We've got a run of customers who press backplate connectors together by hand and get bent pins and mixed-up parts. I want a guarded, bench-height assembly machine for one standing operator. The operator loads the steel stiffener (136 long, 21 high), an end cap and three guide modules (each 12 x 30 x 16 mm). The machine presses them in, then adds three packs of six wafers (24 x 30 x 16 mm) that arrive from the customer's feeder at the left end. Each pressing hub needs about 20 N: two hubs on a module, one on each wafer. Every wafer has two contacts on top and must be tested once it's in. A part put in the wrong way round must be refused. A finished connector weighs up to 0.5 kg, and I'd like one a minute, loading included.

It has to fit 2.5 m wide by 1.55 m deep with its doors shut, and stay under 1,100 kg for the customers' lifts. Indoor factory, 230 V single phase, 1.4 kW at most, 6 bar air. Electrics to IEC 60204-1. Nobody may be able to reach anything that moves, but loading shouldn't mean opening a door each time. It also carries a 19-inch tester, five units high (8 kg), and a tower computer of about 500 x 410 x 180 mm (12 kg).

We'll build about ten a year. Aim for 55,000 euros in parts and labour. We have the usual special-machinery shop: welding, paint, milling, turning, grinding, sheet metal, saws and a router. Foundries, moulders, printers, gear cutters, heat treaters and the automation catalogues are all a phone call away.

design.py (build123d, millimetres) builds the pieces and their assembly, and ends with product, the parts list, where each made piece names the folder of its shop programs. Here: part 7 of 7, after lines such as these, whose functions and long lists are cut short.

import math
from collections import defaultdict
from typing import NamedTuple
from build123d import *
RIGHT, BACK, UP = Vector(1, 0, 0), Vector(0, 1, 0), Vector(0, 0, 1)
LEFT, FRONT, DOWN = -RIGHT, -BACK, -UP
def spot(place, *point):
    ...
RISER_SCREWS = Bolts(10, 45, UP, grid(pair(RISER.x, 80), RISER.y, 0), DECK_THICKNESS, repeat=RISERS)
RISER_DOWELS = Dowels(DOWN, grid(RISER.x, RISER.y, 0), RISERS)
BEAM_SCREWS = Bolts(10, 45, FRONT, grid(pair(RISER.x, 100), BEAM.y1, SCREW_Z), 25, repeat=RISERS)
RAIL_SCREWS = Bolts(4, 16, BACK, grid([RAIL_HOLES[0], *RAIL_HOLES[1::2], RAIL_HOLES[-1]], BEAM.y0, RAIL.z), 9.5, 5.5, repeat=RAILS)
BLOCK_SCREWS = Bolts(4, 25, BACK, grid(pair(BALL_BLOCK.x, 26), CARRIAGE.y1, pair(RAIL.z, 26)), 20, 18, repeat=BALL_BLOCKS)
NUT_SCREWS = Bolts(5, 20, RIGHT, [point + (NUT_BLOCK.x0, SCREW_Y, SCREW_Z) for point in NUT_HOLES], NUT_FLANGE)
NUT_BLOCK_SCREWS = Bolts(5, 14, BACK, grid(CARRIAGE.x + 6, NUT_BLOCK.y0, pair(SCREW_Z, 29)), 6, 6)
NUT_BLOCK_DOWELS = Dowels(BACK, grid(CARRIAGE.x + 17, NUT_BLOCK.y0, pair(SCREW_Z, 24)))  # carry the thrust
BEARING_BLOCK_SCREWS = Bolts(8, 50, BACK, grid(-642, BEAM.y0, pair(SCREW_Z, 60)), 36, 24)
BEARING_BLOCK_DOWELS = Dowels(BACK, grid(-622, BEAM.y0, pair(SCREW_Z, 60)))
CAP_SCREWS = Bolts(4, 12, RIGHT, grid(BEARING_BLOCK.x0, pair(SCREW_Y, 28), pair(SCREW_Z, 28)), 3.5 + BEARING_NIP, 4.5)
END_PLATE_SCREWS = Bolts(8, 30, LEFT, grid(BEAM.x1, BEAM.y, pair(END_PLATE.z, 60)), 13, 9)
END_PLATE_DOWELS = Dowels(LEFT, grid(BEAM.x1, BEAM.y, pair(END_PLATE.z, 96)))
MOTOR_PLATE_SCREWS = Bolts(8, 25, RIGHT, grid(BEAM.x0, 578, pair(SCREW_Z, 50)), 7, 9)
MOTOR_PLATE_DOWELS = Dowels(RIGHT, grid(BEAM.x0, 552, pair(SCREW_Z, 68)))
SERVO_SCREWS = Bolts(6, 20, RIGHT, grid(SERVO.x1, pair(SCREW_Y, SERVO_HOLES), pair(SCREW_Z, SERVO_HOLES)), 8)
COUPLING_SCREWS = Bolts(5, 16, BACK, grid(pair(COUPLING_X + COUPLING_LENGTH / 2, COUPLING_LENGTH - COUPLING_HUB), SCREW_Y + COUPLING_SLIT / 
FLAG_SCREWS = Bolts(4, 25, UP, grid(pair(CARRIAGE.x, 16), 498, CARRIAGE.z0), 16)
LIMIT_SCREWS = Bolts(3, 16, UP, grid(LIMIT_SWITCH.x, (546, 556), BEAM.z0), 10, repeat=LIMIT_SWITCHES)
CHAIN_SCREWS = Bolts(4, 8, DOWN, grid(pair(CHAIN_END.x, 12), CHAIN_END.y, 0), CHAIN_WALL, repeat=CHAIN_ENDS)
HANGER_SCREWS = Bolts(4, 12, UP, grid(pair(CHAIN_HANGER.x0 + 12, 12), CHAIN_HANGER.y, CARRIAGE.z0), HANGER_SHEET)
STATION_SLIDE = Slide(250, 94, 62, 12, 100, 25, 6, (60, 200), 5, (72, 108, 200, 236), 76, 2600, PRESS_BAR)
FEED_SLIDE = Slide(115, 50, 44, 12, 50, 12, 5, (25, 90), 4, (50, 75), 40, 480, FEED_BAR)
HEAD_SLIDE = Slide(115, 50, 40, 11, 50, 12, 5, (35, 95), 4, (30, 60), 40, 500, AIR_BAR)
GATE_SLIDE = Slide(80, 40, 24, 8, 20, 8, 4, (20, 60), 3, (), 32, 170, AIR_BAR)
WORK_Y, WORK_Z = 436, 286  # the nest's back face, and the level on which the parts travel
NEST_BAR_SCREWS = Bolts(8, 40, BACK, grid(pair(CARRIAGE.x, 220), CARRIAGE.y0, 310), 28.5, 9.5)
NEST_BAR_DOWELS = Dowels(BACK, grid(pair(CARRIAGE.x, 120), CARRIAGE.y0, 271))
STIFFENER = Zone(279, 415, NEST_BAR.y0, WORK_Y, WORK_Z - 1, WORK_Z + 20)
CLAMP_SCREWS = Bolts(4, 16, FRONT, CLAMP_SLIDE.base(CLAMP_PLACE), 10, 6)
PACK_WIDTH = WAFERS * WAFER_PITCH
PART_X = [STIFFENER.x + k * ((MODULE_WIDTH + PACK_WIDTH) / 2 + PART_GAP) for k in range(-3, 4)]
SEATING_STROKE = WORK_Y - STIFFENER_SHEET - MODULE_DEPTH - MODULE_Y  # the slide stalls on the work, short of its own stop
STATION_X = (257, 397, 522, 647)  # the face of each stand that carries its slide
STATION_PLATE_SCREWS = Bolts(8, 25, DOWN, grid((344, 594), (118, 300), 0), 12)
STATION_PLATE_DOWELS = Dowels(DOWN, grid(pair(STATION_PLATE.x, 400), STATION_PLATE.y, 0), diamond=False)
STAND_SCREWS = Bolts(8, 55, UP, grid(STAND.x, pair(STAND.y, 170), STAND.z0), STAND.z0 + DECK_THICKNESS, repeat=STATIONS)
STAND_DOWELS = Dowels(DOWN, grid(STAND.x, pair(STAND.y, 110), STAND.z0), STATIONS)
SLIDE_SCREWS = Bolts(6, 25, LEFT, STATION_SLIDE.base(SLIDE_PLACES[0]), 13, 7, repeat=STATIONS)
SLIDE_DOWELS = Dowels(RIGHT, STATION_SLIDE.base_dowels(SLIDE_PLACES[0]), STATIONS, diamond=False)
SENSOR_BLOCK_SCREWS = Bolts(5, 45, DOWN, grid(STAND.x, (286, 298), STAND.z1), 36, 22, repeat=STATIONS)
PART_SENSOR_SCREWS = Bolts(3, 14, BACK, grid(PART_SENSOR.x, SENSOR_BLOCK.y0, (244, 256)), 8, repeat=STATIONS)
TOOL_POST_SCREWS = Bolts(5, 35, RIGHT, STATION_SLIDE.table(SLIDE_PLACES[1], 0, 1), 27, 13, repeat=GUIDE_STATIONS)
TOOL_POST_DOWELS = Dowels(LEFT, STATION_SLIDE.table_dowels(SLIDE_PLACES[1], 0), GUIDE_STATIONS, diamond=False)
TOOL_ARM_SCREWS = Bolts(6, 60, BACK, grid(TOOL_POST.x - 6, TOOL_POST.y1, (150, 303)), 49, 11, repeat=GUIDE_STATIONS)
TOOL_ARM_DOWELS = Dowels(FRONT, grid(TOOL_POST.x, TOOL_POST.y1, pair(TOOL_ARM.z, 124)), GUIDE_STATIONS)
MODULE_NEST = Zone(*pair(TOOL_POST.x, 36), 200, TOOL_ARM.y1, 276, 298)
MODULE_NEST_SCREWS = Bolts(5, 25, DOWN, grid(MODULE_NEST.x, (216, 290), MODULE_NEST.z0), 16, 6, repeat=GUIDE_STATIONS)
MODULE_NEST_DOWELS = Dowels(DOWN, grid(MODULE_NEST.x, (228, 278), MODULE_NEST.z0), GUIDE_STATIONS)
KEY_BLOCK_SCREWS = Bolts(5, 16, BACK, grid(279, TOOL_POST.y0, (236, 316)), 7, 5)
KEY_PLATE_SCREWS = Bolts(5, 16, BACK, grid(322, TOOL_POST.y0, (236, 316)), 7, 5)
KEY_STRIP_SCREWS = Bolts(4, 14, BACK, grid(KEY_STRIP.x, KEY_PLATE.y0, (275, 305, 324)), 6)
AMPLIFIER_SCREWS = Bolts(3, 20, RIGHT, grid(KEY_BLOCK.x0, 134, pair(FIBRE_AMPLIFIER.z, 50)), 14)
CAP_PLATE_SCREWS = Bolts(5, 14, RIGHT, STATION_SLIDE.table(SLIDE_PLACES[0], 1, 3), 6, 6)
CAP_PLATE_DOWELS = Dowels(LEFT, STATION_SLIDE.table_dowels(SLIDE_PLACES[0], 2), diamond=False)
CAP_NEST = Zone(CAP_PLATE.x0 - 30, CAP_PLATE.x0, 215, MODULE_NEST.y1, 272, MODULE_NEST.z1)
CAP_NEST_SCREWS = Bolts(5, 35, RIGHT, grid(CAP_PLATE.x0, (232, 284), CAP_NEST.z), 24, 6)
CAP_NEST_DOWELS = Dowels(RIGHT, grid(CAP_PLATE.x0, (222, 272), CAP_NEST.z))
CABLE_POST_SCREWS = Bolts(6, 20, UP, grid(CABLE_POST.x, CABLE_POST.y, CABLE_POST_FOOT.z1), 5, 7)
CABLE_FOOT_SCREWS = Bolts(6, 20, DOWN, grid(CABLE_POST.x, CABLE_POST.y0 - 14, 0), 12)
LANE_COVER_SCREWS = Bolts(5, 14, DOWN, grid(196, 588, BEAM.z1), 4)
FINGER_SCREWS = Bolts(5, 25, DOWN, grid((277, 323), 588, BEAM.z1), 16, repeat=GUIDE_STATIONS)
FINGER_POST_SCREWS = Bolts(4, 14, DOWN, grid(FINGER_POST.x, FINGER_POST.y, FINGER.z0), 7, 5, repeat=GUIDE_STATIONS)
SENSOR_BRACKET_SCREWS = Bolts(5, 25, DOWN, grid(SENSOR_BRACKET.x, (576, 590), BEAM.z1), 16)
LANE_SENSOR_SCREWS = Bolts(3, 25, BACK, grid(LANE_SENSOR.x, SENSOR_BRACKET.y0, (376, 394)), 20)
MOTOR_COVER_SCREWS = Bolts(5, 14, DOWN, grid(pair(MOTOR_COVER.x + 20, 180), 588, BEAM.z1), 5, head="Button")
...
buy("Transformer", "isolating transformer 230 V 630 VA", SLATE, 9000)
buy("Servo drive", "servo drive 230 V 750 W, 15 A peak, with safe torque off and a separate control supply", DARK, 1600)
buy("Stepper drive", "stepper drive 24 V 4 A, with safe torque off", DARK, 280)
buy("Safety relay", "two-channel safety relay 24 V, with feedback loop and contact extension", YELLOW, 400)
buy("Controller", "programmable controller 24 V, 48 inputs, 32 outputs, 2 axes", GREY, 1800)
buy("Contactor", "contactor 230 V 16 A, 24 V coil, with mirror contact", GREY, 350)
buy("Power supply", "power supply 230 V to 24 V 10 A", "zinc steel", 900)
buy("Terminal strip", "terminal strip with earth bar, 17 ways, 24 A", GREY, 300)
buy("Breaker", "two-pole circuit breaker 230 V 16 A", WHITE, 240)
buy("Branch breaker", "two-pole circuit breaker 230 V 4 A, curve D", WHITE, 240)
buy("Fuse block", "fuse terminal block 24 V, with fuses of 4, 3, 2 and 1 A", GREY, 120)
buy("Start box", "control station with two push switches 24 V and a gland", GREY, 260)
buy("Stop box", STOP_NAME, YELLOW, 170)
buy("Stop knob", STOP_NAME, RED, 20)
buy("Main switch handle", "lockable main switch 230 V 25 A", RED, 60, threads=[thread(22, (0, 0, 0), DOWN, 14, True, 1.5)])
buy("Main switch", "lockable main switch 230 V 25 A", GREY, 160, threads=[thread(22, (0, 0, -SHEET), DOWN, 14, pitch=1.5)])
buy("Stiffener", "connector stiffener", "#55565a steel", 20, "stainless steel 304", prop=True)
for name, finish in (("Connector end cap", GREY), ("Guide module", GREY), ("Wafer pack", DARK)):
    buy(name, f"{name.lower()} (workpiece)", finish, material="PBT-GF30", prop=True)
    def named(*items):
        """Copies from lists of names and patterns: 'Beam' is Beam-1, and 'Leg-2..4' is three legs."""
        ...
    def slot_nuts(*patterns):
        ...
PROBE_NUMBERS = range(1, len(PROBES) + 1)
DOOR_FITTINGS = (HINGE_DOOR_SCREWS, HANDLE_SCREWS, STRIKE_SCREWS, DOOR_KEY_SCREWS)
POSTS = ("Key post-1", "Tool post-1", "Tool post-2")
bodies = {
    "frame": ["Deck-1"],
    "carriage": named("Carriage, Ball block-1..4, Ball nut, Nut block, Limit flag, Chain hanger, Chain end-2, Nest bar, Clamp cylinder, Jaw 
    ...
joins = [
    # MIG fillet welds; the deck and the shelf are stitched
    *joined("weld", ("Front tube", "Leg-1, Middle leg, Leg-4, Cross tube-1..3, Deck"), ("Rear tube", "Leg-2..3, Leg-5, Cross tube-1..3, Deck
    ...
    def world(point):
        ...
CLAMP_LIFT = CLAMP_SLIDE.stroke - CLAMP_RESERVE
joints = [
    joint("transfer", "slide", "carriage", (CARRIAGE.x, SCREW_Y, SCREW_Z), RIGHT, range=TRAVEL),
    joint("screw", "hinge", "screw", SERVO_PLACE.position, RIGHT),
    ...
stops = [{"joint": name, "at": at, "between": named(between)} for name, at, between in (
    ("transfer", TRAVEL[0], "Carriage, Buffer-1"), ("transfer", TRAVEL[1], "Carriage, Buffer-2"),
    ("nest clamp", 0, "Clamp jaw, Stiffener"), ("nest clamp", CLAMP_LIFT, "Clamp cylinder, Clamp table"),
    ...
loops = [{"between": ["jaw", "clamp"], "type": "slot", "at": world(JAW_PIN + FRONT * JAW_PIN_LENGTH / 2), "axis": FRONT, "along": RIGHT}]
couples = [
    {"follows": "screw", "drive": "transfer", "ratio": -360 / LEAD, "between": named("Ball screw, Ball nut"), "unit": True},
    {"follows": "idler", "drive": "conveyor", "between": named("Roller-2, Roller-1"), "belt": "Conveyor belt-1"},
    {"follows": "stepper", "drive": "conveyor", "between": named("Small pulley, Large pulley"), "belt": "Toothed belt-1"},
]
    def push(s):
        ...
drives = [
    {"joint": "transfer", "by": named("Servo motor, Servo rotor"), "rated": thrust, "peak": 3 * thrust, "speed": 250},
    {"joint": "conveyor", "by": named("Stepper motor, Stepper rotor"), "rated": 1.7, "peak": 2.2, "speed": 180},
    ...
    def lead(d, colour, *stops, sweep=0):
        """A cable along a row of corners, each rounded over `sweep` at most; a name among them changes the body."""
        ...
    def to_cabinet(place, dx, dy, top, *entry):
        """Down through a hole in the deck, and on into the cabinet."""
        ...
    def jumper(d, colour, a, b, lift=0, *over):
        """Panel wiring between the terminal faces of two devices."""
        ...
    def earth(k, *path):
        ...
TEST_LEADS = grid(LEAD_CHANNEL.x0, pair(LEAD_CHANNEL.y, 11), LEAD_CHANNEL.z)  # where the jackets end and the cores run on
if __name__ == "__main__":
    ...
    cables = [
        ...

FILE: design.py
        *(lead(10, "#b9bbc0", spot(shift, *(TEST_PLUG + (0, -11, -22))), spot(shift, *(TEST_PLUG + (0, -11, -50))),
               *(TEST_RUN + (x, 0, 5 - 10 * k) for x in (215, *TEST_TIE_X, -40)), TEST_LEADS[k] + RIGHT * 150, TEST_LEADS[k], sweep=50) for k, shift in enumerate(TEST_ADAPTERS)),
        *(lead(2, colour, *(TEST_LEADS[k // 3] + (dx, 2.2 * (k % 3 - 1), 0) for dx in (0, -47)), (-352 + 2.4 * k, 450, 520), (-325, 420, 562 - 3 * k), "head", (-292 - 2 * k, 391, 530),
               (-296 + 2.4 * k, 388, 460), *((PROBE_PLUG.x - 6 + 2.4 * k, PROBE_PLUG.y, z) for z in (435, PROBE_PLUG.z1)), sweep=25)
          for k, colour in enumerate(("#d0701e", "#a01818", "white", "#5a2a18", "black", "#d8b030"))),
        *(lead(1, "#d0701e", "head", *((PROBE_PLUG.x - 5 + 2 * k, PROBE_PLUG.y1 + y, 397) for y in (0, 6)), (probe.X, probe.Y, 397), probe + UP * PROBE_TOP) for k, probe in enumerate(PROBES)),
        lead(8, "#8a8c90", (POLE.x - 10, DISPLAY_CASE.y1, 880), *to_cabinet((POLE.x, POLE.y), -10, -4, 880, 3, -4, -6, 80)),
        lead(5, "#8a8c90", *to_cabinet((POLE.x, POLE.y), 4, 0, DISPLAY_BOX.z1 + STEM_HEIGHT, 4, 8, 12, 90)),

        lead(9, "black", MAINS_GLAND + RIGHT * 60, MAINS_GLAND + LEFT * 55, MAIN_SWITCH + (-55, 0, -30)),
        lead(8, "black", MAIN_SWITCH + LEFT * 70, MAIN_SWITCH + LEFT * 110, (BREAKER.x, BREAKER.y, -460), (BREAKER.x, BREAKER.y, BREAKER.z1)),
        *(earth(k, (x, TERMINALS.y, -660), (x, TERMINALS.y, TERMINALS.z0)) for k, x in enumerate(TERMINALS.x1 - dx for dx in (10, 20, 30))),
        earth(3, (HOOD.x + 40, TRANSFORMER.y, HOOD_EARTH.Z), (HOOD.x + 40, TRANSFORMER.y, TRANSFORMER.z1)),
        earth(4, (600, DECK_EARTH.Y, -146), (600, 1075, -146), (TERMINALS.x1 - 6, 1075, TERMINALS.z), (TERMINALS.x1 - 6, TERMINALS.y1 + 8, TERMINALS.z)),
        jumper(8, "black", BREAKER, TERMINALS), jumper(6, "black", TERMINALS, SUPPLY, 10),
        jumper(8, "black", CONTACTOR, SECOND_CONTACTOR, -8), jumper(8, "black", SECOND_CONTACTOR, SERVO_DRIVE),
        lead(8, "black", (TERMINALS.x, TERMINALS.y, TERMINALS.z0), (TERMINALS.x, TERMINALS.y, -660), (CONTACTOR.x, TERMINALS.y, -660), (CONTACTOR.x, TERMINALS.y, CONTACTOR.z0)),
        jumper(8, "black", TERMINALS, BRANCH_BREAKER, -10, SUPPLY), jumper(6, "#2858b0", SUPPLY, FUSE_BLOCK),
        jumper(5, "#2858b0", FUSE_BLOCK, CONTROLLER, 25), jumper(5, "#2858b0", FUSE_BLOCK, SAFETY_RELAY, 15), jumper(5, "#2858b0", FUSE_BLOCK, CONTACTOR, -20),

        jumper(5, "#2858b0", FUSE_BLOCK, CURTAIN_RELAY, 8), jumper(5, "#2858b0", FUSE_BLOCK, SERVO_DRIVE, -12),
        jumper(5, "#2858b0", CONTACTOR, SECOND_CONTACTOR, 12), jumper(5, "#2858b0", SECOND_CONTACTOR, STEPPER_DRIVE, 20),
        # Coils and mirror contacts; safe torque off; the relays' signals and the supply of the valve outputs
        jumper(5, "#2858b0", SAFETY_RELAY, CONTACTOR, -15), jumper(5, "#2858b0", SAFETY_RELAY, SECOND_CONTACTOR, -22),
        jumper(5, "#e6cf2a", CURTAIN_RELAY, SAFETY_RELAY, 22), jumper(5, "#e6cf2a", SAFETY_RELAY, SERVO_DRIVE, 34), jumper(5, "#e6cf2a", SAFETY_RELAY, STEPPER_DRIVE, 28),
        jumper(4, "#2858b0", SAFETY_RELAY, CONTROLLER, -30), jumper(5, "#2858b0", CURTAIN_RELAY, CONTROLLER, -15),
        jumper(4, "black", SAFETY_RELAY, CURTAIN_RELAY, -38),  # the tester's interlock, through both relays
        jumper(6, "#8a8c90", CONTROLLER, SERVO_DRIVE, 10), jumper(5, "#8a8c90", CONTROLLER, STEPPER_DRIVE, 42),
    ]

    # ------------------------------------------------------------ Order of assembly
    def put(names, side, travel=150):
        return [{"put": [names] if names[0] == "@" else named(names), "from": side, "travel": travel}]

    def fasten(*patterns, k=None):
        """A step for the screws of each pattern that come from one side; k picks one repeat."""
        steps = []
        for bolts in patterns:
            sides = defaultdict(list)
            for name, place in zip(bolts.copies, bolts.places):
                if k is None or name in bolts.of(k):
                    sides[tuple(round(v, 6) for v in Plane(place).z_dir)].append(name)
            under_deck = bolts.way == UP and bolts.seats[0].Z == 0
            steps += [{"put": names, "from": side, "travel": 250 if under_deck else bolts.length + bolts.sink + 2} for side, names in sides.items()]
        return steps

    def dowel(*patterns, k=None):
        return [{"put": dowels.copies if k is None else dowels.of(k), "from": -dowels.way, "travel": 30} for dowels in patterns]

    def slide_in(side, travel, *patterns):
        """Slot nuts, one by one from the end of their slots."""
        return sum((put(name, side, travel) for name in slot_nuts(*patterns)), [])

    def bench(name, *steps):
        return [{"group": name, "steps": sum(steps, [])}]

    def unit(name, side, travel, *steps):
        """A group that is built on the bench and then put in."""
        return bench(name, *steps) + put(f"@{name}", side, travel)

    def bearing(kind, k, side, travel=60):
        return put(f"{kind} bearing inner-{k}, {kind} bearing outer-{k}", side, travel)

    def behind_lips(left, right, inward):
        """Clinch nuts go in through a box's opening and round its lips."""
        return [{"put": named(f"Clinch nut-{numbers}"), "path": [inward * 10, side * 30, inward * -60]} for numbers, side in ((left, RIGHT), (right, LEFT))]

    def station(k, *tooling):
        return unit(f"station {k + 1} unit", UP, 400,
                    put(f"Slide stand-{k + 1}", UP), dowel(SLIDE_DOWELS, k=k), put(f"Slide cylinder-{k + 1}, Slide table-{k + 1}", LEFT), fasten(SLIDE_SCREWS, k=k),
                    put(f"Sensor block-{k + 1}", UP), fasten(SENSOR_BLOCK_SCREWS, k=k), put(f"Part sensor-{k + 1}", FRONT), fasten(PART_SENSOR_SCREWS, k=k),
                    *tooling) + fasten(STAND_SCREWS, k=k)

    def pocket(k, nest, side):
        return unit(f"nest {k + 1}", side, 100, put(nest, UP), put(f"Pin-{k + 7}", UP, 30),
                    put(f"Ball plunger-{k + 1}, Plunger ball-{k + 1}", RIGHT, 30), put(f"Fibre tip-{k + 1}", DOWN, 30))

    def guide_tooling(k):
        return (unit(f"post {k + 1}", LEFT, 150, put(POSTS[k], UP), dowel(TOOL_POST_DOWELS, TOOL_ARM_DOWELS, k=k)) + fasten(TOOL_POST_SCREWS, k=k)
                + unit(f"arm {k + 1}", BACK, 150, put(f"Tool arm-{k + 1}", UP), dowel(MODULE_NEST_DOWELS, k=k)) + fasten(TOOL_ARM_SCREWS, k=k)
                + pocket(k + 1, f"Module nest-{k + 1}", UP) + fasten(MODULE_NEST_SCREWS, k=k))

    def roller(k, shaft_name, side):
        return unit(f"roller {k}", FRONT, 60, put(shaft_name, UP), put(f"Roller-{k}", BACK), put(f"Set screw M6x20-{k}", side, 40),
                    bearing("Shaft", 2 * k - 1, BACK), bearing("Shaft", 2 * k, FRONT, 300))

    def glazed(name):
        return unit(f"{name.lower()} pane unit", UP, 1100, put(f"{name} pane", UP), put(f"{name} gasket", UP, 1100))

    base_order = [
        unit("base", UP, 100,
             put("Leg plate-1..6", UP), put("Middle leg, Leg-1..5", UP), put("Stretcher-1..3", UP, 750), put("Cross tube-4..6", UP, 750),
             unit("shelf unit", UP, 700, put("Lower shelf", UP), put("Clinch nut-21..28", DOWN, 20)),
             put("Front tube, Rear tube", UP), put("Cross tube-1..3", UP), put("Deck", UP),
             *(unit(f"foot {k}", DOWN, 100, put(f"Levelling foot-{k}", UP), put(f"Nut M16-{k}", UP)) for k in range(1, 7))),
        put("Grommet-1..4", UP), put("Grommet-5", DOWN), put("Rivet nut-1..4", BACK, 30),
        dowel(RISER_DOWELS, CONVEYOR_DECK_DOWELS, SHUTTLE_RISER_DOWELS, GATE_UPRIGHT_DOWELS), put("Chain end-1", UP), fasten(CHAIN_SCREWS, k=0),
    ]
    axis_order = [
        put("Riser-1..3", UP), fasten(RISER_SCREWS), put("Beam", UP), fasten(BEAM_SCREWS),
        put("Axis sensor-1..3", FRONT), fasten(LIMIT_SCREWS), dowel(BEARING_BLOCK_DOWELS, MOTOR_PLATE_DOWELS, END_PLATE_DOWELS),
        put("Guide rail-1, Ball block-1..2", FRONT), put("Guide rail-2, Ball block-3..4", FRONT),
        [{**fasten(RAIL_SCREWS)[0], "aside": {"Ball block-1": LEFT * 40, "Ball block-3": LEFT * 40}}],
        unit("screw unit", FRONT, 150,
             put("Ball screw, Ball nut", UP), unit("nut block unit", RIGHT, 720, put("Nut block", UP), dowel(NUT_BLOCK_DOWELS)),
             fasten(NUT_SCREWS), put("Bearing block", LEFT),
             bearing("Fixed", 1, LEFT, 80), bearing("Fixed", 2, LEFT, 80), put("Bearing cap", LEFT), fasten(CAP_SCREWS),
             put("Bearing spacer", LEFT), put("Lock nut", LEFT), put("Buffer-1", RIGHT, 30)),
        fasten(BEARING_BLOCK_SCREWS),
        unit("end plate unit", RIGHT, 100, put("End plate", UP), put("Buffer-2", LEFT, 30)), fasten(END_PLATE_SCREWS),
        bearing("Free", 1, RIGHT), put("Circlip", RIGHT, 30),
        put("Coupling", LEFT), put("Motor plate", LEFT), fasten(MOTOR_PLATE_SCREWS), put("Servo motor, Servo rotor", LEFT), fasten(SERVO_SCREWS, COUPLING_SCREWS),
        unit("carriage unit", FRONT, 150, put("Carriage", UP), put("Limit flag", DOWN), fasten(FLAG_SCREWS), dowel(NEST_BAR_DOWELS),
             put("Chain hanger", DOWN), fasten(HANGER_SCREWS), put("Chain end-2", DOWN), fasten(CHAIN_SCREWS, k=1)),
        fasten(BLOCK_SCREWS, NUT_BLOCK_SCREWS),
        unit("nest unit", FRONT, 150, put("Nest bar", UP), put("Pin-1, Pin-4..6", FRONT, 30), put("Clamp cylinder, Clamp table", FRONT), fasten(CLAMP_SCREWS)),
        fasten(NEST_BAR_SCREWS), put("Stiffener", FRONT), put("Clamp jaw", FRONT), put("Jaw pin-1..2", FRONT, 30),
    ]
    station_order = [
        put(STATION_PLATE_DOWELS.copies[0], UP, 30), put("Station plate", UP), fasten(STATION_PLATE_SCREWS),
        put(STATION_PLATE_DOWELS.copies[1], UP, 30), dowel(STAND_DOWELS),
        station(0, unit("cap plate unit", LEFT, 150, put("Cap plate", UP), dowel(CAP_PLATE_DOWELS, CAP_NEST_DOWELS)), fasten(CAP_PLATE_SCREWS),
                pocket(0, "Cap nest", LEFT), fasten(CAP_NEST_SCREWS), put("Spot sensor-5", LEFT, 30)),
        station(1, guide_tooling(0), put("Key plate", FRONT), fasten(KEY_PLATE_SCREWS), put("Key block", LEFT), fasten(KEY_BLOCK_SCREWS),
                put("Key strip", FRONT), fasten(KEY_STRIP_SCREWS), put("Fibre amplifier", LEFT), fasten(AMPLIFIER_SCREWS), put("Fibre tip-5", LEFT, 15)),
        station(2, guide_tooling(1)), station(3, guide_tooling(2)), put("Connector end cap, Guide module-1..3", UP),
        unit("cable post unit", UP, 350, put("Cable post foot", UP), put("Cable post", UP), fasten(CABLE_POST_SCREWS)), fasten(CABLE_FOOT_SCREWS),
    ]
    wafer_order = [
        unit("shuttle slide unit", UP, 400, put("Shuttle riser", UP), dowel(SHUTTLE_SLIDE_DOWELS), put("Shuttle cylinder, Shuttle table", UP), fasten(SHUTTLE_SLIDE_SCREWS)),
        fasten(SHUTTLE_RISER_SCREWS),
        unit("shuttle unit", UP, 350, put("Shuttle plate", UP), dowel(SHUTTLE_PLATE_DOWELS, SHUTTLE_POST_DOWELS), put("Shuttle post", UP), fasten(SHUTTLE_POST_SCREWS),
             dowel(SHUTTLE_NEST_DOWELS), put("Shuttle nest", BACK), fasten(SHUTTLE_NEST_SCREWS), put("Vacuum elbow", DOWN, 20),
             put("Small label-5..6", FRONT), put("Shuttle sensor", FRONT), put("Angled plug-2", FRONT)),
        fasten(SHUTTLE_PLATE_SCREWS), put("Wafer pack-1", UP),
        bench("feed arm unit", put("Feed plate", UP), put("Feed arm", UP), fasten(FEED_ARM_SCREWS), put("Dog bar", BACK), fasten(DOG_BAR_SCREWS),
              unit("dog unit", BACK, 60, put("Dog plate", UP), put("Pin-2..3", BACK, 30), put("Feed dog-1..2", BACK, 30), put("Shoulder screw-1..2", BACK, 30)),
              fasten(DOG_PLATE_SCREWS), put("Feed sensor, Feed sensor head", UP), fasten(FEED_SENSOR_SCREWS),
              put("Small label-4, Small tie mount-3", FRONT), put("Small tie mount-1", LEFT), put("Small tie mount-2", UP)),
        bench("feed slide unit", put("Feed bracket", UP), put("Feed cylinder, Feed table", UP), fasten(FEED_SLIDE_SCREWS)),
        bench("conveyor front unit", put("Conveyor front", UP), put("Dead plate-2", BACK), fasten(DEAD_PLATE_SCREWS, k=1)),
        unit("conveyor unit", UP, 400,
             put("Conveyor rear", UP), dowel(CONVEYOR_LEG_DOWELS), put("Belt bed", FRONT), fasten(REAR_SIDE_SCREWS),
             roller(1, "Drive shaft", RIGHT), roller(2, "Idler shaft", LEFT),
             put("Conveyor belt", FRONT, 420), put("Dead plate-1", FRONT), fasten(DEAD_PLATE_SCREWS, k=0),  # a new belt is later spliced in place
             put("@conveyor front unit", FRONT, 320), fasten(FRONT_SIDE_SCREWS), put("Conveyor leg-1..2", BACK), fasten(CONVEYOR_LEG_SCREWS),
             put("Front guide, Rear guide", UP), fasten(FRONT_GUIDE_SCREWS, REAR_GUIDE_SCREWS), put("Infeed key", UP), fasten(INFEED_KEY_SCREWS),
             put("Hold down-1..2", UP), fasten(HOLD_DOWN_SCREWS), put("Spot sensor-6", BACK, 60), put("Escapement cylinder, Escapement rod", BACK),
             put("Queue post-1..4", UP), put("Queue hood-1..4", UP), fasten(QUEUE_SCREWS), put("Spot sensor-1..4", UP, 30),
             put("@feed slide unit", FRONT), fasten(FEED_BRACKET_SCREWS), put("Small label-7..8", FRONT), put("@feed arm unit", UP), fasten(FEED_PLATE_SCREWS)),
        fasten(CONVEYOR_DECK_SCREWS), put("Flange bearing, Flange bearing insert", FRONT),
        unit("belt drive unit", FRONT, 200, put("Drive plate", UP), put("Drive foot", BACK), fasten(DRIVE_PLATE_SCREWS),
             unit("stepper unit", FRONT, 120, put("Stepper plate", UP), put("Stepper motor, Stepper rotor", BACK), fasten(STEPPER_SCREWS)), fasten(TAKE_UP_SCREWS)),
        fasten(DRIVE_FOOT_SCREWS, FLANGE_SCREWS), put("Set screw M4x8-4", RIGHT, 40),
        put("Small pulley, Large pulley", FRONT, 40), put("Set screw M4x8-1..2", RIGHT, 40),
        [{"put": ["Toothed belt-1"], "in_place": "wound"}],  # slipped over the flanges with the motor slid up
        put("Belt guard", UP, 340), fasten(GUARD_LEFT_SCREWS, GUARD_RIGHT_SCREWS),
        unit("gate unit", UP, 400, put("Gate arm", UP), put("Gate cylinder, Gate table", DOWN), fasten(GATE_SLIDE_SCREWS),
             put("Gate finger", LEFT), fasten(GATE_FINGER_SCREWS), dowel(GATE_ARM_DOWELS), put("Gate upright", FRONT), fasten(GATE_ARM_SCREWS)),
        fasten(GATE_UPRIGHT_SCREWS),
        bench("probe unit", put("Probe block", UP), *(put(f"Test probe-{k}, Probe plunger-{k}", DOWN, 40) for k in PROBE_NUMBERS),
              put("Seating punch", DOWN), fasten(PUNCH_SCREWS), put("Probe plug", UP), fasten(PROBE_PLUG_SCREWS)),
        unit("head unit", UP, 200, put("Head bracket", UP), put("Head arm", FRONT), fasten(HEAD_ARM_SCREWS),
             put("Head cylinder, Head table", RIGHT), fasten(HEAD_SLIDE_SCREWS), put("Head plate", RIGHT), fasten(HEAD_PLATE_SCREWS),
             put("@probe unit", RIGHT), fasten(PROBE_BLOCK_SCREWS)),
        fasten(HEAD_BRACKET_SCREWS),
    ]
    top_order = [
        put("Lane cover", UP), fasten(LANE_COVER_SCREWS),
        *(unit(f"finger {k + 1}", UP, 150, put(f"Sensor finger-{k + 1}", UP), put(f"Finger post-{k + 1}", DOWN), fasten(FINGER_POST_SCREWS, k=k),
               put(f"Finger sensor-{k + 1}", FRONT, 30)) for k in range(3)),
        fasten(FINGER_SCREWS), put("Sensor bracket", UP), fasten(SENSOR_BRACKET_SCREWS), put("Lane sensor", UP), fasten(LANE_SENSOR_SCREWS),
        put("Angled plug-1", FRONT), put("Lead block", UP), fasten(LEAD_BLOCK_SCREWS),
        put("Valve manifold, Air unit", BACK, 250), fasten(MANIFOLD_SCREWS, AIR_UNIT_SCREWS), put("Check valve-1..2", UP), fasten(CHECK_VALVE_SCREWS),
        put("Bulkhead", UP), fasten(BULKHEAD_SCREWS), put("Panel socket-1..2", LEFT, 40), put("Socket nut-1..2", RIGHT, 40), put("Angled plug-3..4", RIGHT, 40),
        unit("stand front", UP, 500, put("Stand pane", UP), put("Stand post-1, Stand post-3", BACK), slide_in(UP, 450, STAND_PANE_SCREWS), fasten(STAND_PANE_SCREWS)),
        put("Stand post-2, Stand post-4", UP, 400), fasten(STAND_POST_SCREWS), put("Motor cover", FRONT), fasten(MOTOR_COVER_SCREWS),
        unit("keyboard post unit", UP, 300, put("Post foot-4", UP), put("Keyboard post", UP), fasten(FOOT_POST_SCREWS, k=3)), fasten(FOOT_DECK_SCREWS, k=3),
        put("Keyboard arm", BACK), fasten(KEYBOARD_ARM_SCREWS, KEYBOARD_POST_TOP),
        put("Computer shelf", UP), fasten(SHELF_SCREWS), put("Computer", UP), fasten(COMPUTER_SCREWS), put("Computer plug-1..3", RIGHT, 60),
        put("Tester post-1..2", UP, 400), fasten(TESTER_POST_SCREWS), slide_in(UP, 150, EAR_POST_SCREWS),
        unit("tester unit", UP, 300, put("Tester, Test adapter-1..2", UP), put("Left ear", LEFT), put("Right ear", RIGHT), fasten(LEFT_EAR_SCREWS, RIGHT_EAR_SCREWS),
             put("Test plug-1..2", FRONT), put("Data plug", LEFT)),
        fasten(EAR_POST_SCREWS),
        unit("pole unit", BACK, 300, put("Pole foot", UP), put("Pole", UP), put("Pole head", UP), put("Pole strip", LEFT),
             put("Pole block, Pole plug", LEFT), fasten(POLE_BLOCK_SCREWS)), fasten(POLE_SCREWS),
        unit("display box unit", UP, 150, put("Display box", UP), behind_lips("1..2", "3..4", BACK), put("Clinch nut-5..6", DOWN, 20)),
        put("Nut M6-1..4", UP, 30), fasten(DISPLAY_BOX_SCREWS), put("Grommet-7", UP, 30),
        put("Beacon stem", UP), fasten(STEM_SCREWS), put("Beacon base, Beacon lens", UP), put("Set screw M4x8-3", BACK, 30),
        unit("display unit", FRONT, 150, put("Display lid", UP), put("Message display, Display window", FRONT), fasten(DISPLAY_SCREWS)), fasten(DISPLAY_LID_SCREWS),
    ]
    box_order = [
        put("Air receiver", BACK, 100), fasten(RECEIVER_SCREWS), put("Transformer", FRONT, 700), fasten(TRANSFORMER_SCREWS),
        bench("hood unit", put("Transformer hood", UP), put("Clinch nut-19..20", DOWN, 20), put("Earth stud-4", RIGHT), put("Hood end-1", FRONT), put("Hood end-2", BACK),
              put("Earth lug-4", LEFT, 40), put("Nut M6-8", LEFT, 40), put("Entry gland-6, Entry grommet-6", BACK), put("Entry nut-6", FRONT, 40),
              put("Blind grommet", FRONT), put("Hood hatch", UP), fasten(HATCH_SCREWS)),
        [{"put": ["@hood unit"], "path": [UP * 185, FRONT * 800]}], fasten(HOOD_SCREWS), put("Scrap bin", FRONT, 900),
        unit("junction unit", FRONT, 200, put("Junction box", UP), behind_lips("7..8", "9..10", BACK), put("Standoff M3-1..4", BACK, 30), put("Grommet-6", BACK)), fasten(JUNCTION_SCREWS),
        put("Sensor board", FRONT), fasten(BOARD_SCREWS), put("Junction lid", FRONT), fasten(JUNCTION_LID_SCREWS),
        unit("cabinet unit", BACK, 300, put("Cabinet", UP), behind_lips("11..13", "14..16", FRONT), put("Standoff M6-1..4", FRONT, 30),
             *(put(f"Entry gland-{k}, Entry grommet-{k}", FRONT) for k in range(1, 6)), put("Entry nut-1..5", BACK, 260),
             put("Earth stud-2", FRONT), put("Earth lug-2", BACK, 260), put("Nut M6-6", BACK, 260),
             put("Main switch handle, Gland-1", RIGHT), put("Main switch, Gland nut-1", LEFT, 40)),
        fasten(CABINET_SCREWS),
        unit("panel unit", BACK, 300, put("Backplate", UP), put("Earth stud", FRONT), put("Earth lug", BACK), put("Nut M6-5", BACK),
             put("Servo drive, Stepper drive, Safety relay-1..2, Controller, Contactor-1..2, Power supply, Terminal strip, Breaker, Branch breaker, Fuse block", BACK),
             fasten(SERVO_DRIVE_SCREWS, STEPPER_DRIVE_SCREWS, SAFETY_RELAY_SCREWS, CONTROLLER_SCREWS, CONTACTOR_SCREWS, SUPPLY_SCREWS, TERMINAL_SCREWS, BREAKER_SCREWS,
                    BRANCH_BREAKER_SCREWS, FUSE_BLOCK_SCREWS, CURTAIN_RELAY_SCREWS, SECOND_CONTACTOR_SCREWS)),
        fasten(BACKPLATE_SCREWS), put("Earth lug-5", DOWN), fasten(DECK_EARTH_SCREWS),
        unit("cover unit", BACK, 150, put("Cabinet cover", UP), put("Earth stud-3", BACK), put("Earth lug-3", FRONT), put("Nut M6-7", FRONT), put("Cover seal", FRONT)),
        fasten(CABINET_COVER_SCREWS),
    ]
    guard_order = [
        put("Station label-1..5, Tie mount-1..5", UP, 60), put("Tie mount-6", RIGHT, 60), put("Small label-1..3, Station label-6, Computer label", FRONT, 60),
        put("Front post-1..2, Side post, Corner post", UP), fasten(POST_SCREWS),
        *(unit(f"footed post {k + 1}", UP, 300, put(f"Post foot-{k + 1}", UP), put(f"Footed post-{k + 1}", UP), fasten(FOOT_POST_SCREWS, k=k)) for k in range(3)),
        *(fasten(FOOT_DECK_SCREWS, k=k) for k in range(3)), put("Pane block-1..3", UP, 60), fasten(PANE_BLOCK_SCREWS),
        *map(glazed, ("Front", "Rear", "Right", "Left", "Corner")),
        unit("middle rail unit", UP, 800, put("Front rail-1", UP), fasten(FRONT_RAIL_LEFT, FRONT_RAIL_RIGHT, k=0)),
        slide_in(UP, 1000, HINGE_POST_SCREWS, CATCH_SCREWS, INTERLOCK_SCREWS, CURTAIN_POST_SCREWS, WING_BLOCK_SCREWS, BACK_PANE_SCREWS),
        unit("front rail unit", UP, 100, put("Front rail-2", UP), fasten(FRONT_RAIL_LEFT, FRONT_RAIL_RIGHT, k=1)),
        bench("stub rail unit", put("Stub rail", UP), fasten(STUB_RAIL_END), slide_in(RIGHT, 260, WING_SCREWS), put("Post cap-5", RIGHT)),

        unit("left rail unit", UP, 100, put("Left rail", UP), put("@stub rail unit", BACK, 300), fasten(LEFT_RAIL_FRONT, LEFT_RAIL_REAR)), fasten(SIDE_POST_TOP),
        unit("rear rail unit", UP, 100, put("Rear rail", UP), fasten(REAR_RAIL_LEFT, REAR_RAIL_RIGHT)),
        unit("right rail unit", UP, 100, put("Right rail", UP), fasten(RIGHT_RAIL_FRONT, RIGHT_RAIL_REAR)),
        unit("cross rail unit", UP, 100, put("Cross rail", UP), fasten(CROSS_RAIL_FRONT)), fasten(CROSS_RAIL_REAR),
        put("Post cap-1..4", UP, 60), put("Wing block", RIGHT, 60), fasten(WING_BLOCK_SCREWS), put("Wing pane", FRONT, 100), fasten(WING_SCREWS, WING_CORNER_SCREWS),
        put("Side sign", LEFT), put("Sign", FRONT), fasten(SIGN_SCREWS), put("Nut M4-1..4", BACK, 30), put("Interlock", FRONT), fasten(INTERLOCK_SCREWS),
        put("Hinge leaf-1, Door leaf-1", LEFT), put("Hinge leaf-2, Door leaf-2", LEFT), fasten(HINGE_POST_SCREWS),
        put("Door catch", FRONT), fasten(CATCH_SCREWS),
        unit("door unit", FRONT, 150, put("Door", UP), [{"put": ["Door gasket-1"], "in_place": "wound"}],
             *(unit(f"door rail {k + 1}", side, 60, put(f"Door rail-{k + 1}", UP), fasten(DOOR_RAIL_LEFT, DOOR_RAIL_RIGHT, k=k)) for k, side in enumerate((DOWN, UP))),
             put("Door stile-1..2", UP, 800), slide_in(UP, 750, *DOOR_FITTINGS), put("Door key, Strike plate, Door stop-1..2", RIGHT), put("Door handle", LEFT),
             fasten(DOOR_KEY_SCREWS, STRIKE_SCREWS, HANDLE_SCREWS)),
        fasten(HINGE_DOOR_SCREWS),
        put("Back pane", BACK, 300), put("Pane washer-1..8", BACK, 30), fasten(BACK_PANE_SCREWS),
        slide_in(BACK, 220, TRAY_SCREWS), put("Keyboard tray", UP), fasten(TRAY_SCREWS), put("Keyboard", UP), fasten(KEYBOARD_SCREWS),
        [{"put": ["Deck strip-1"], "path": [UP * 30, RIGHT * 6.5, FRONT * 300]}], fasten(DECK_STRIP_SCREWS),  # in between the posts, then behind the left one
        *(unit(f"curtain {k + 1}", FRONT, 200, put(f"Curtain bar-{k + 1}, Curtain cap-{2 * k + 1}..{2 * k + 2}", UP),
               put(f"Curtain bracket-{2 * k + 1}", DOWN), fasten(CURTAIN_CAP_SCREWS, k=2 * k),
               put(f"Curtain bracket-{2 * k + 2}", UP), fasten(CURTAIN_CAP_SCREWS, k=2 * k + 1)) for k in range(2)),
        fasten(CURTAIN_POST_SCREWS),
        unit("console unit", FRONT, 150, put("Console body", UP), put("Console side-1", LEFT), put("Console bar", UP), put("Console lug-1..2", UP), put("Console side-2", RIGHT),
             put("Clinch nut-17..18, Gland-2", DOWN), put("Gland nut-2", UP, 40)), fasten(CONSOLE_SCREWS),
        unit("button unit", UP, 150, put("Console cover", UP), put("Legend plate", Plane(BUTTON_PLACE).z_dir),
             put("Button body, Stop button", Plane(BUTTON_PLACE).z_dir), put("Button nut", -Plane(BUTTON_PLACE).z_dir, 60)),
        fasten(COVER_SCREWS, COVER_LIP_SCREWS), put("Start box", FRONT), fasten(START_BOX_SCREWS),
        put("Stop box-1, Stop knob-1", FRONT), put("Stop box-2, Stop knob-2", BACK), fasten(STOP_BOX_SCREWS),
        [{"put": named("Cable tie-1..3, Bundle tie-1..2, Post tie-1..3, Lead tie-1..4"), "in_place": "tied"}],
    ]

    def nest_at(lane, place):
        """The transfer position that brings a place on the stiffener in front of a lane."""
        return {"transfer": lane - PART_X[place]}

    def belt_run(length):
        return {"conveyor": round(math.degrees(length / (ROLLER_D / 2 + BELT_THICKNESS / 2)))}

    def probing(press):
        """The head with its probes on the contacts, and pressed in so far."""
        return {"wafer head": PUNCH_STROKE - PROBE_PRESS + press, **{f"probe {k}": press for k in PROBE_NUMBERS}}

    LANES = [CAP_NEST.x, *(MODULE_NEST.x + x - STATION_X[1] for x in STATION_X[1:])]
    show = [{"move": {"nest clamp": CLAMP_LIFT, "door": DOOR_SHUT}, "seconds": 1}, {"move": {"nest clamp": 0}, "seconds": 0.2}]
    for k, seconds in ((4, 0.7), (3, 0.4), (2, 0.4), (1, 0.5)):
        show += [{"move": nest_at(LANES[k - 1], 2 * k - 2), "seconds": seconds},
                 {"move": {f"slide {k}": SEATING_STROKE}, "seconds": 0.35}, {"move": {f"slide {k}": 0}, "seconds": 0.35}]
    show += [
        {"move": belt_run(PACK_WIDTH), "seconds": 0.25}, {"move": {"wafer escapement": ESCAPEMENT_STROKE}, "seconds": 0.1},
        {"move": {**nest_at(WAFER_X, 1), **belt_run(PACK_WIDTH + PICK_UP_EYE.X - QUEUE_X[-1]), "wafer gate": GATE_SLIDE.stroke}, "seconds": 2},
        {"move": {"wafer feed": FEED_SLIDE.stroke}, "seconds": 0.5},
        {"move": {"wafer gate": 0, "wafer feed": 0, "wafer escapement": 0}, "seconds": 0.5},
        {"move": {"wafer shuttle": SEATING_STROKE}, "seconds": 0.35},
        {"move": probing(0), "seconds": 0.3}, {"move": probing(PROBE_PRESS), "seconds": 0.1},
        {"move": probing(0), "seconds": 0.1}, {"move": {"wafer head": 0}, "seconds": 0.3},
        {"move": {"wafer shuttle": 0}, "seconds": 0.35},
    ]

    product = {
        "name": "Automated connector assembly machine",
        "yearly": 10,
        "pieces": pieces,
        "bodies": bodies,
        "joins": joins,
        "joints": joints,
        "stops": stops,
        "loops": loops,
        "couples": couples,
        "drives": drives,
        "tools": [{"on": "Nest bar-1", "at": world((STIFFENER.x, WORK_Y, WORK_Z)), "payload_kg": 0.5}],
        "cables": cables,
        "tolerances": {"together": [["Station plate", "Deck"]]},
        "order": sum(base_order + axis_order + station_order + wafer_order + top_order + box_order + guard_order, []),
        "show": show,
        "spec": {"grams": 915000, "volts": 230, "watts": 1400,
                 "flows": [{"of": "air", "bar": 0.8, "in": world(VACUUM_PORT + UP * (WORK_Z - VACUUM_PORT.Z - 2)),
                            "out": world(spot(VACUUM_PLACE, ELBOW_TAIL - 2, 0, ELBOW_OUT)), "bore": 1.5}],
                 "loads": [{"on": copy, "newtons": push(s), "way": way} for s, way, names in (
                     (STATION_SLIDE, FRONT, "Cap nest, Module nest-2, Shuttle nest"), (STATION_SLIDE, BACK, "Nest bar"),
                     (HEAD_SLIDE, UP, "Seating punch"), (FEED_SLIDE, LEFT, "Dog plate"), (FEED_SLIDE, RIGHT, "Gate finger")) for copy in named(names)]},
    }
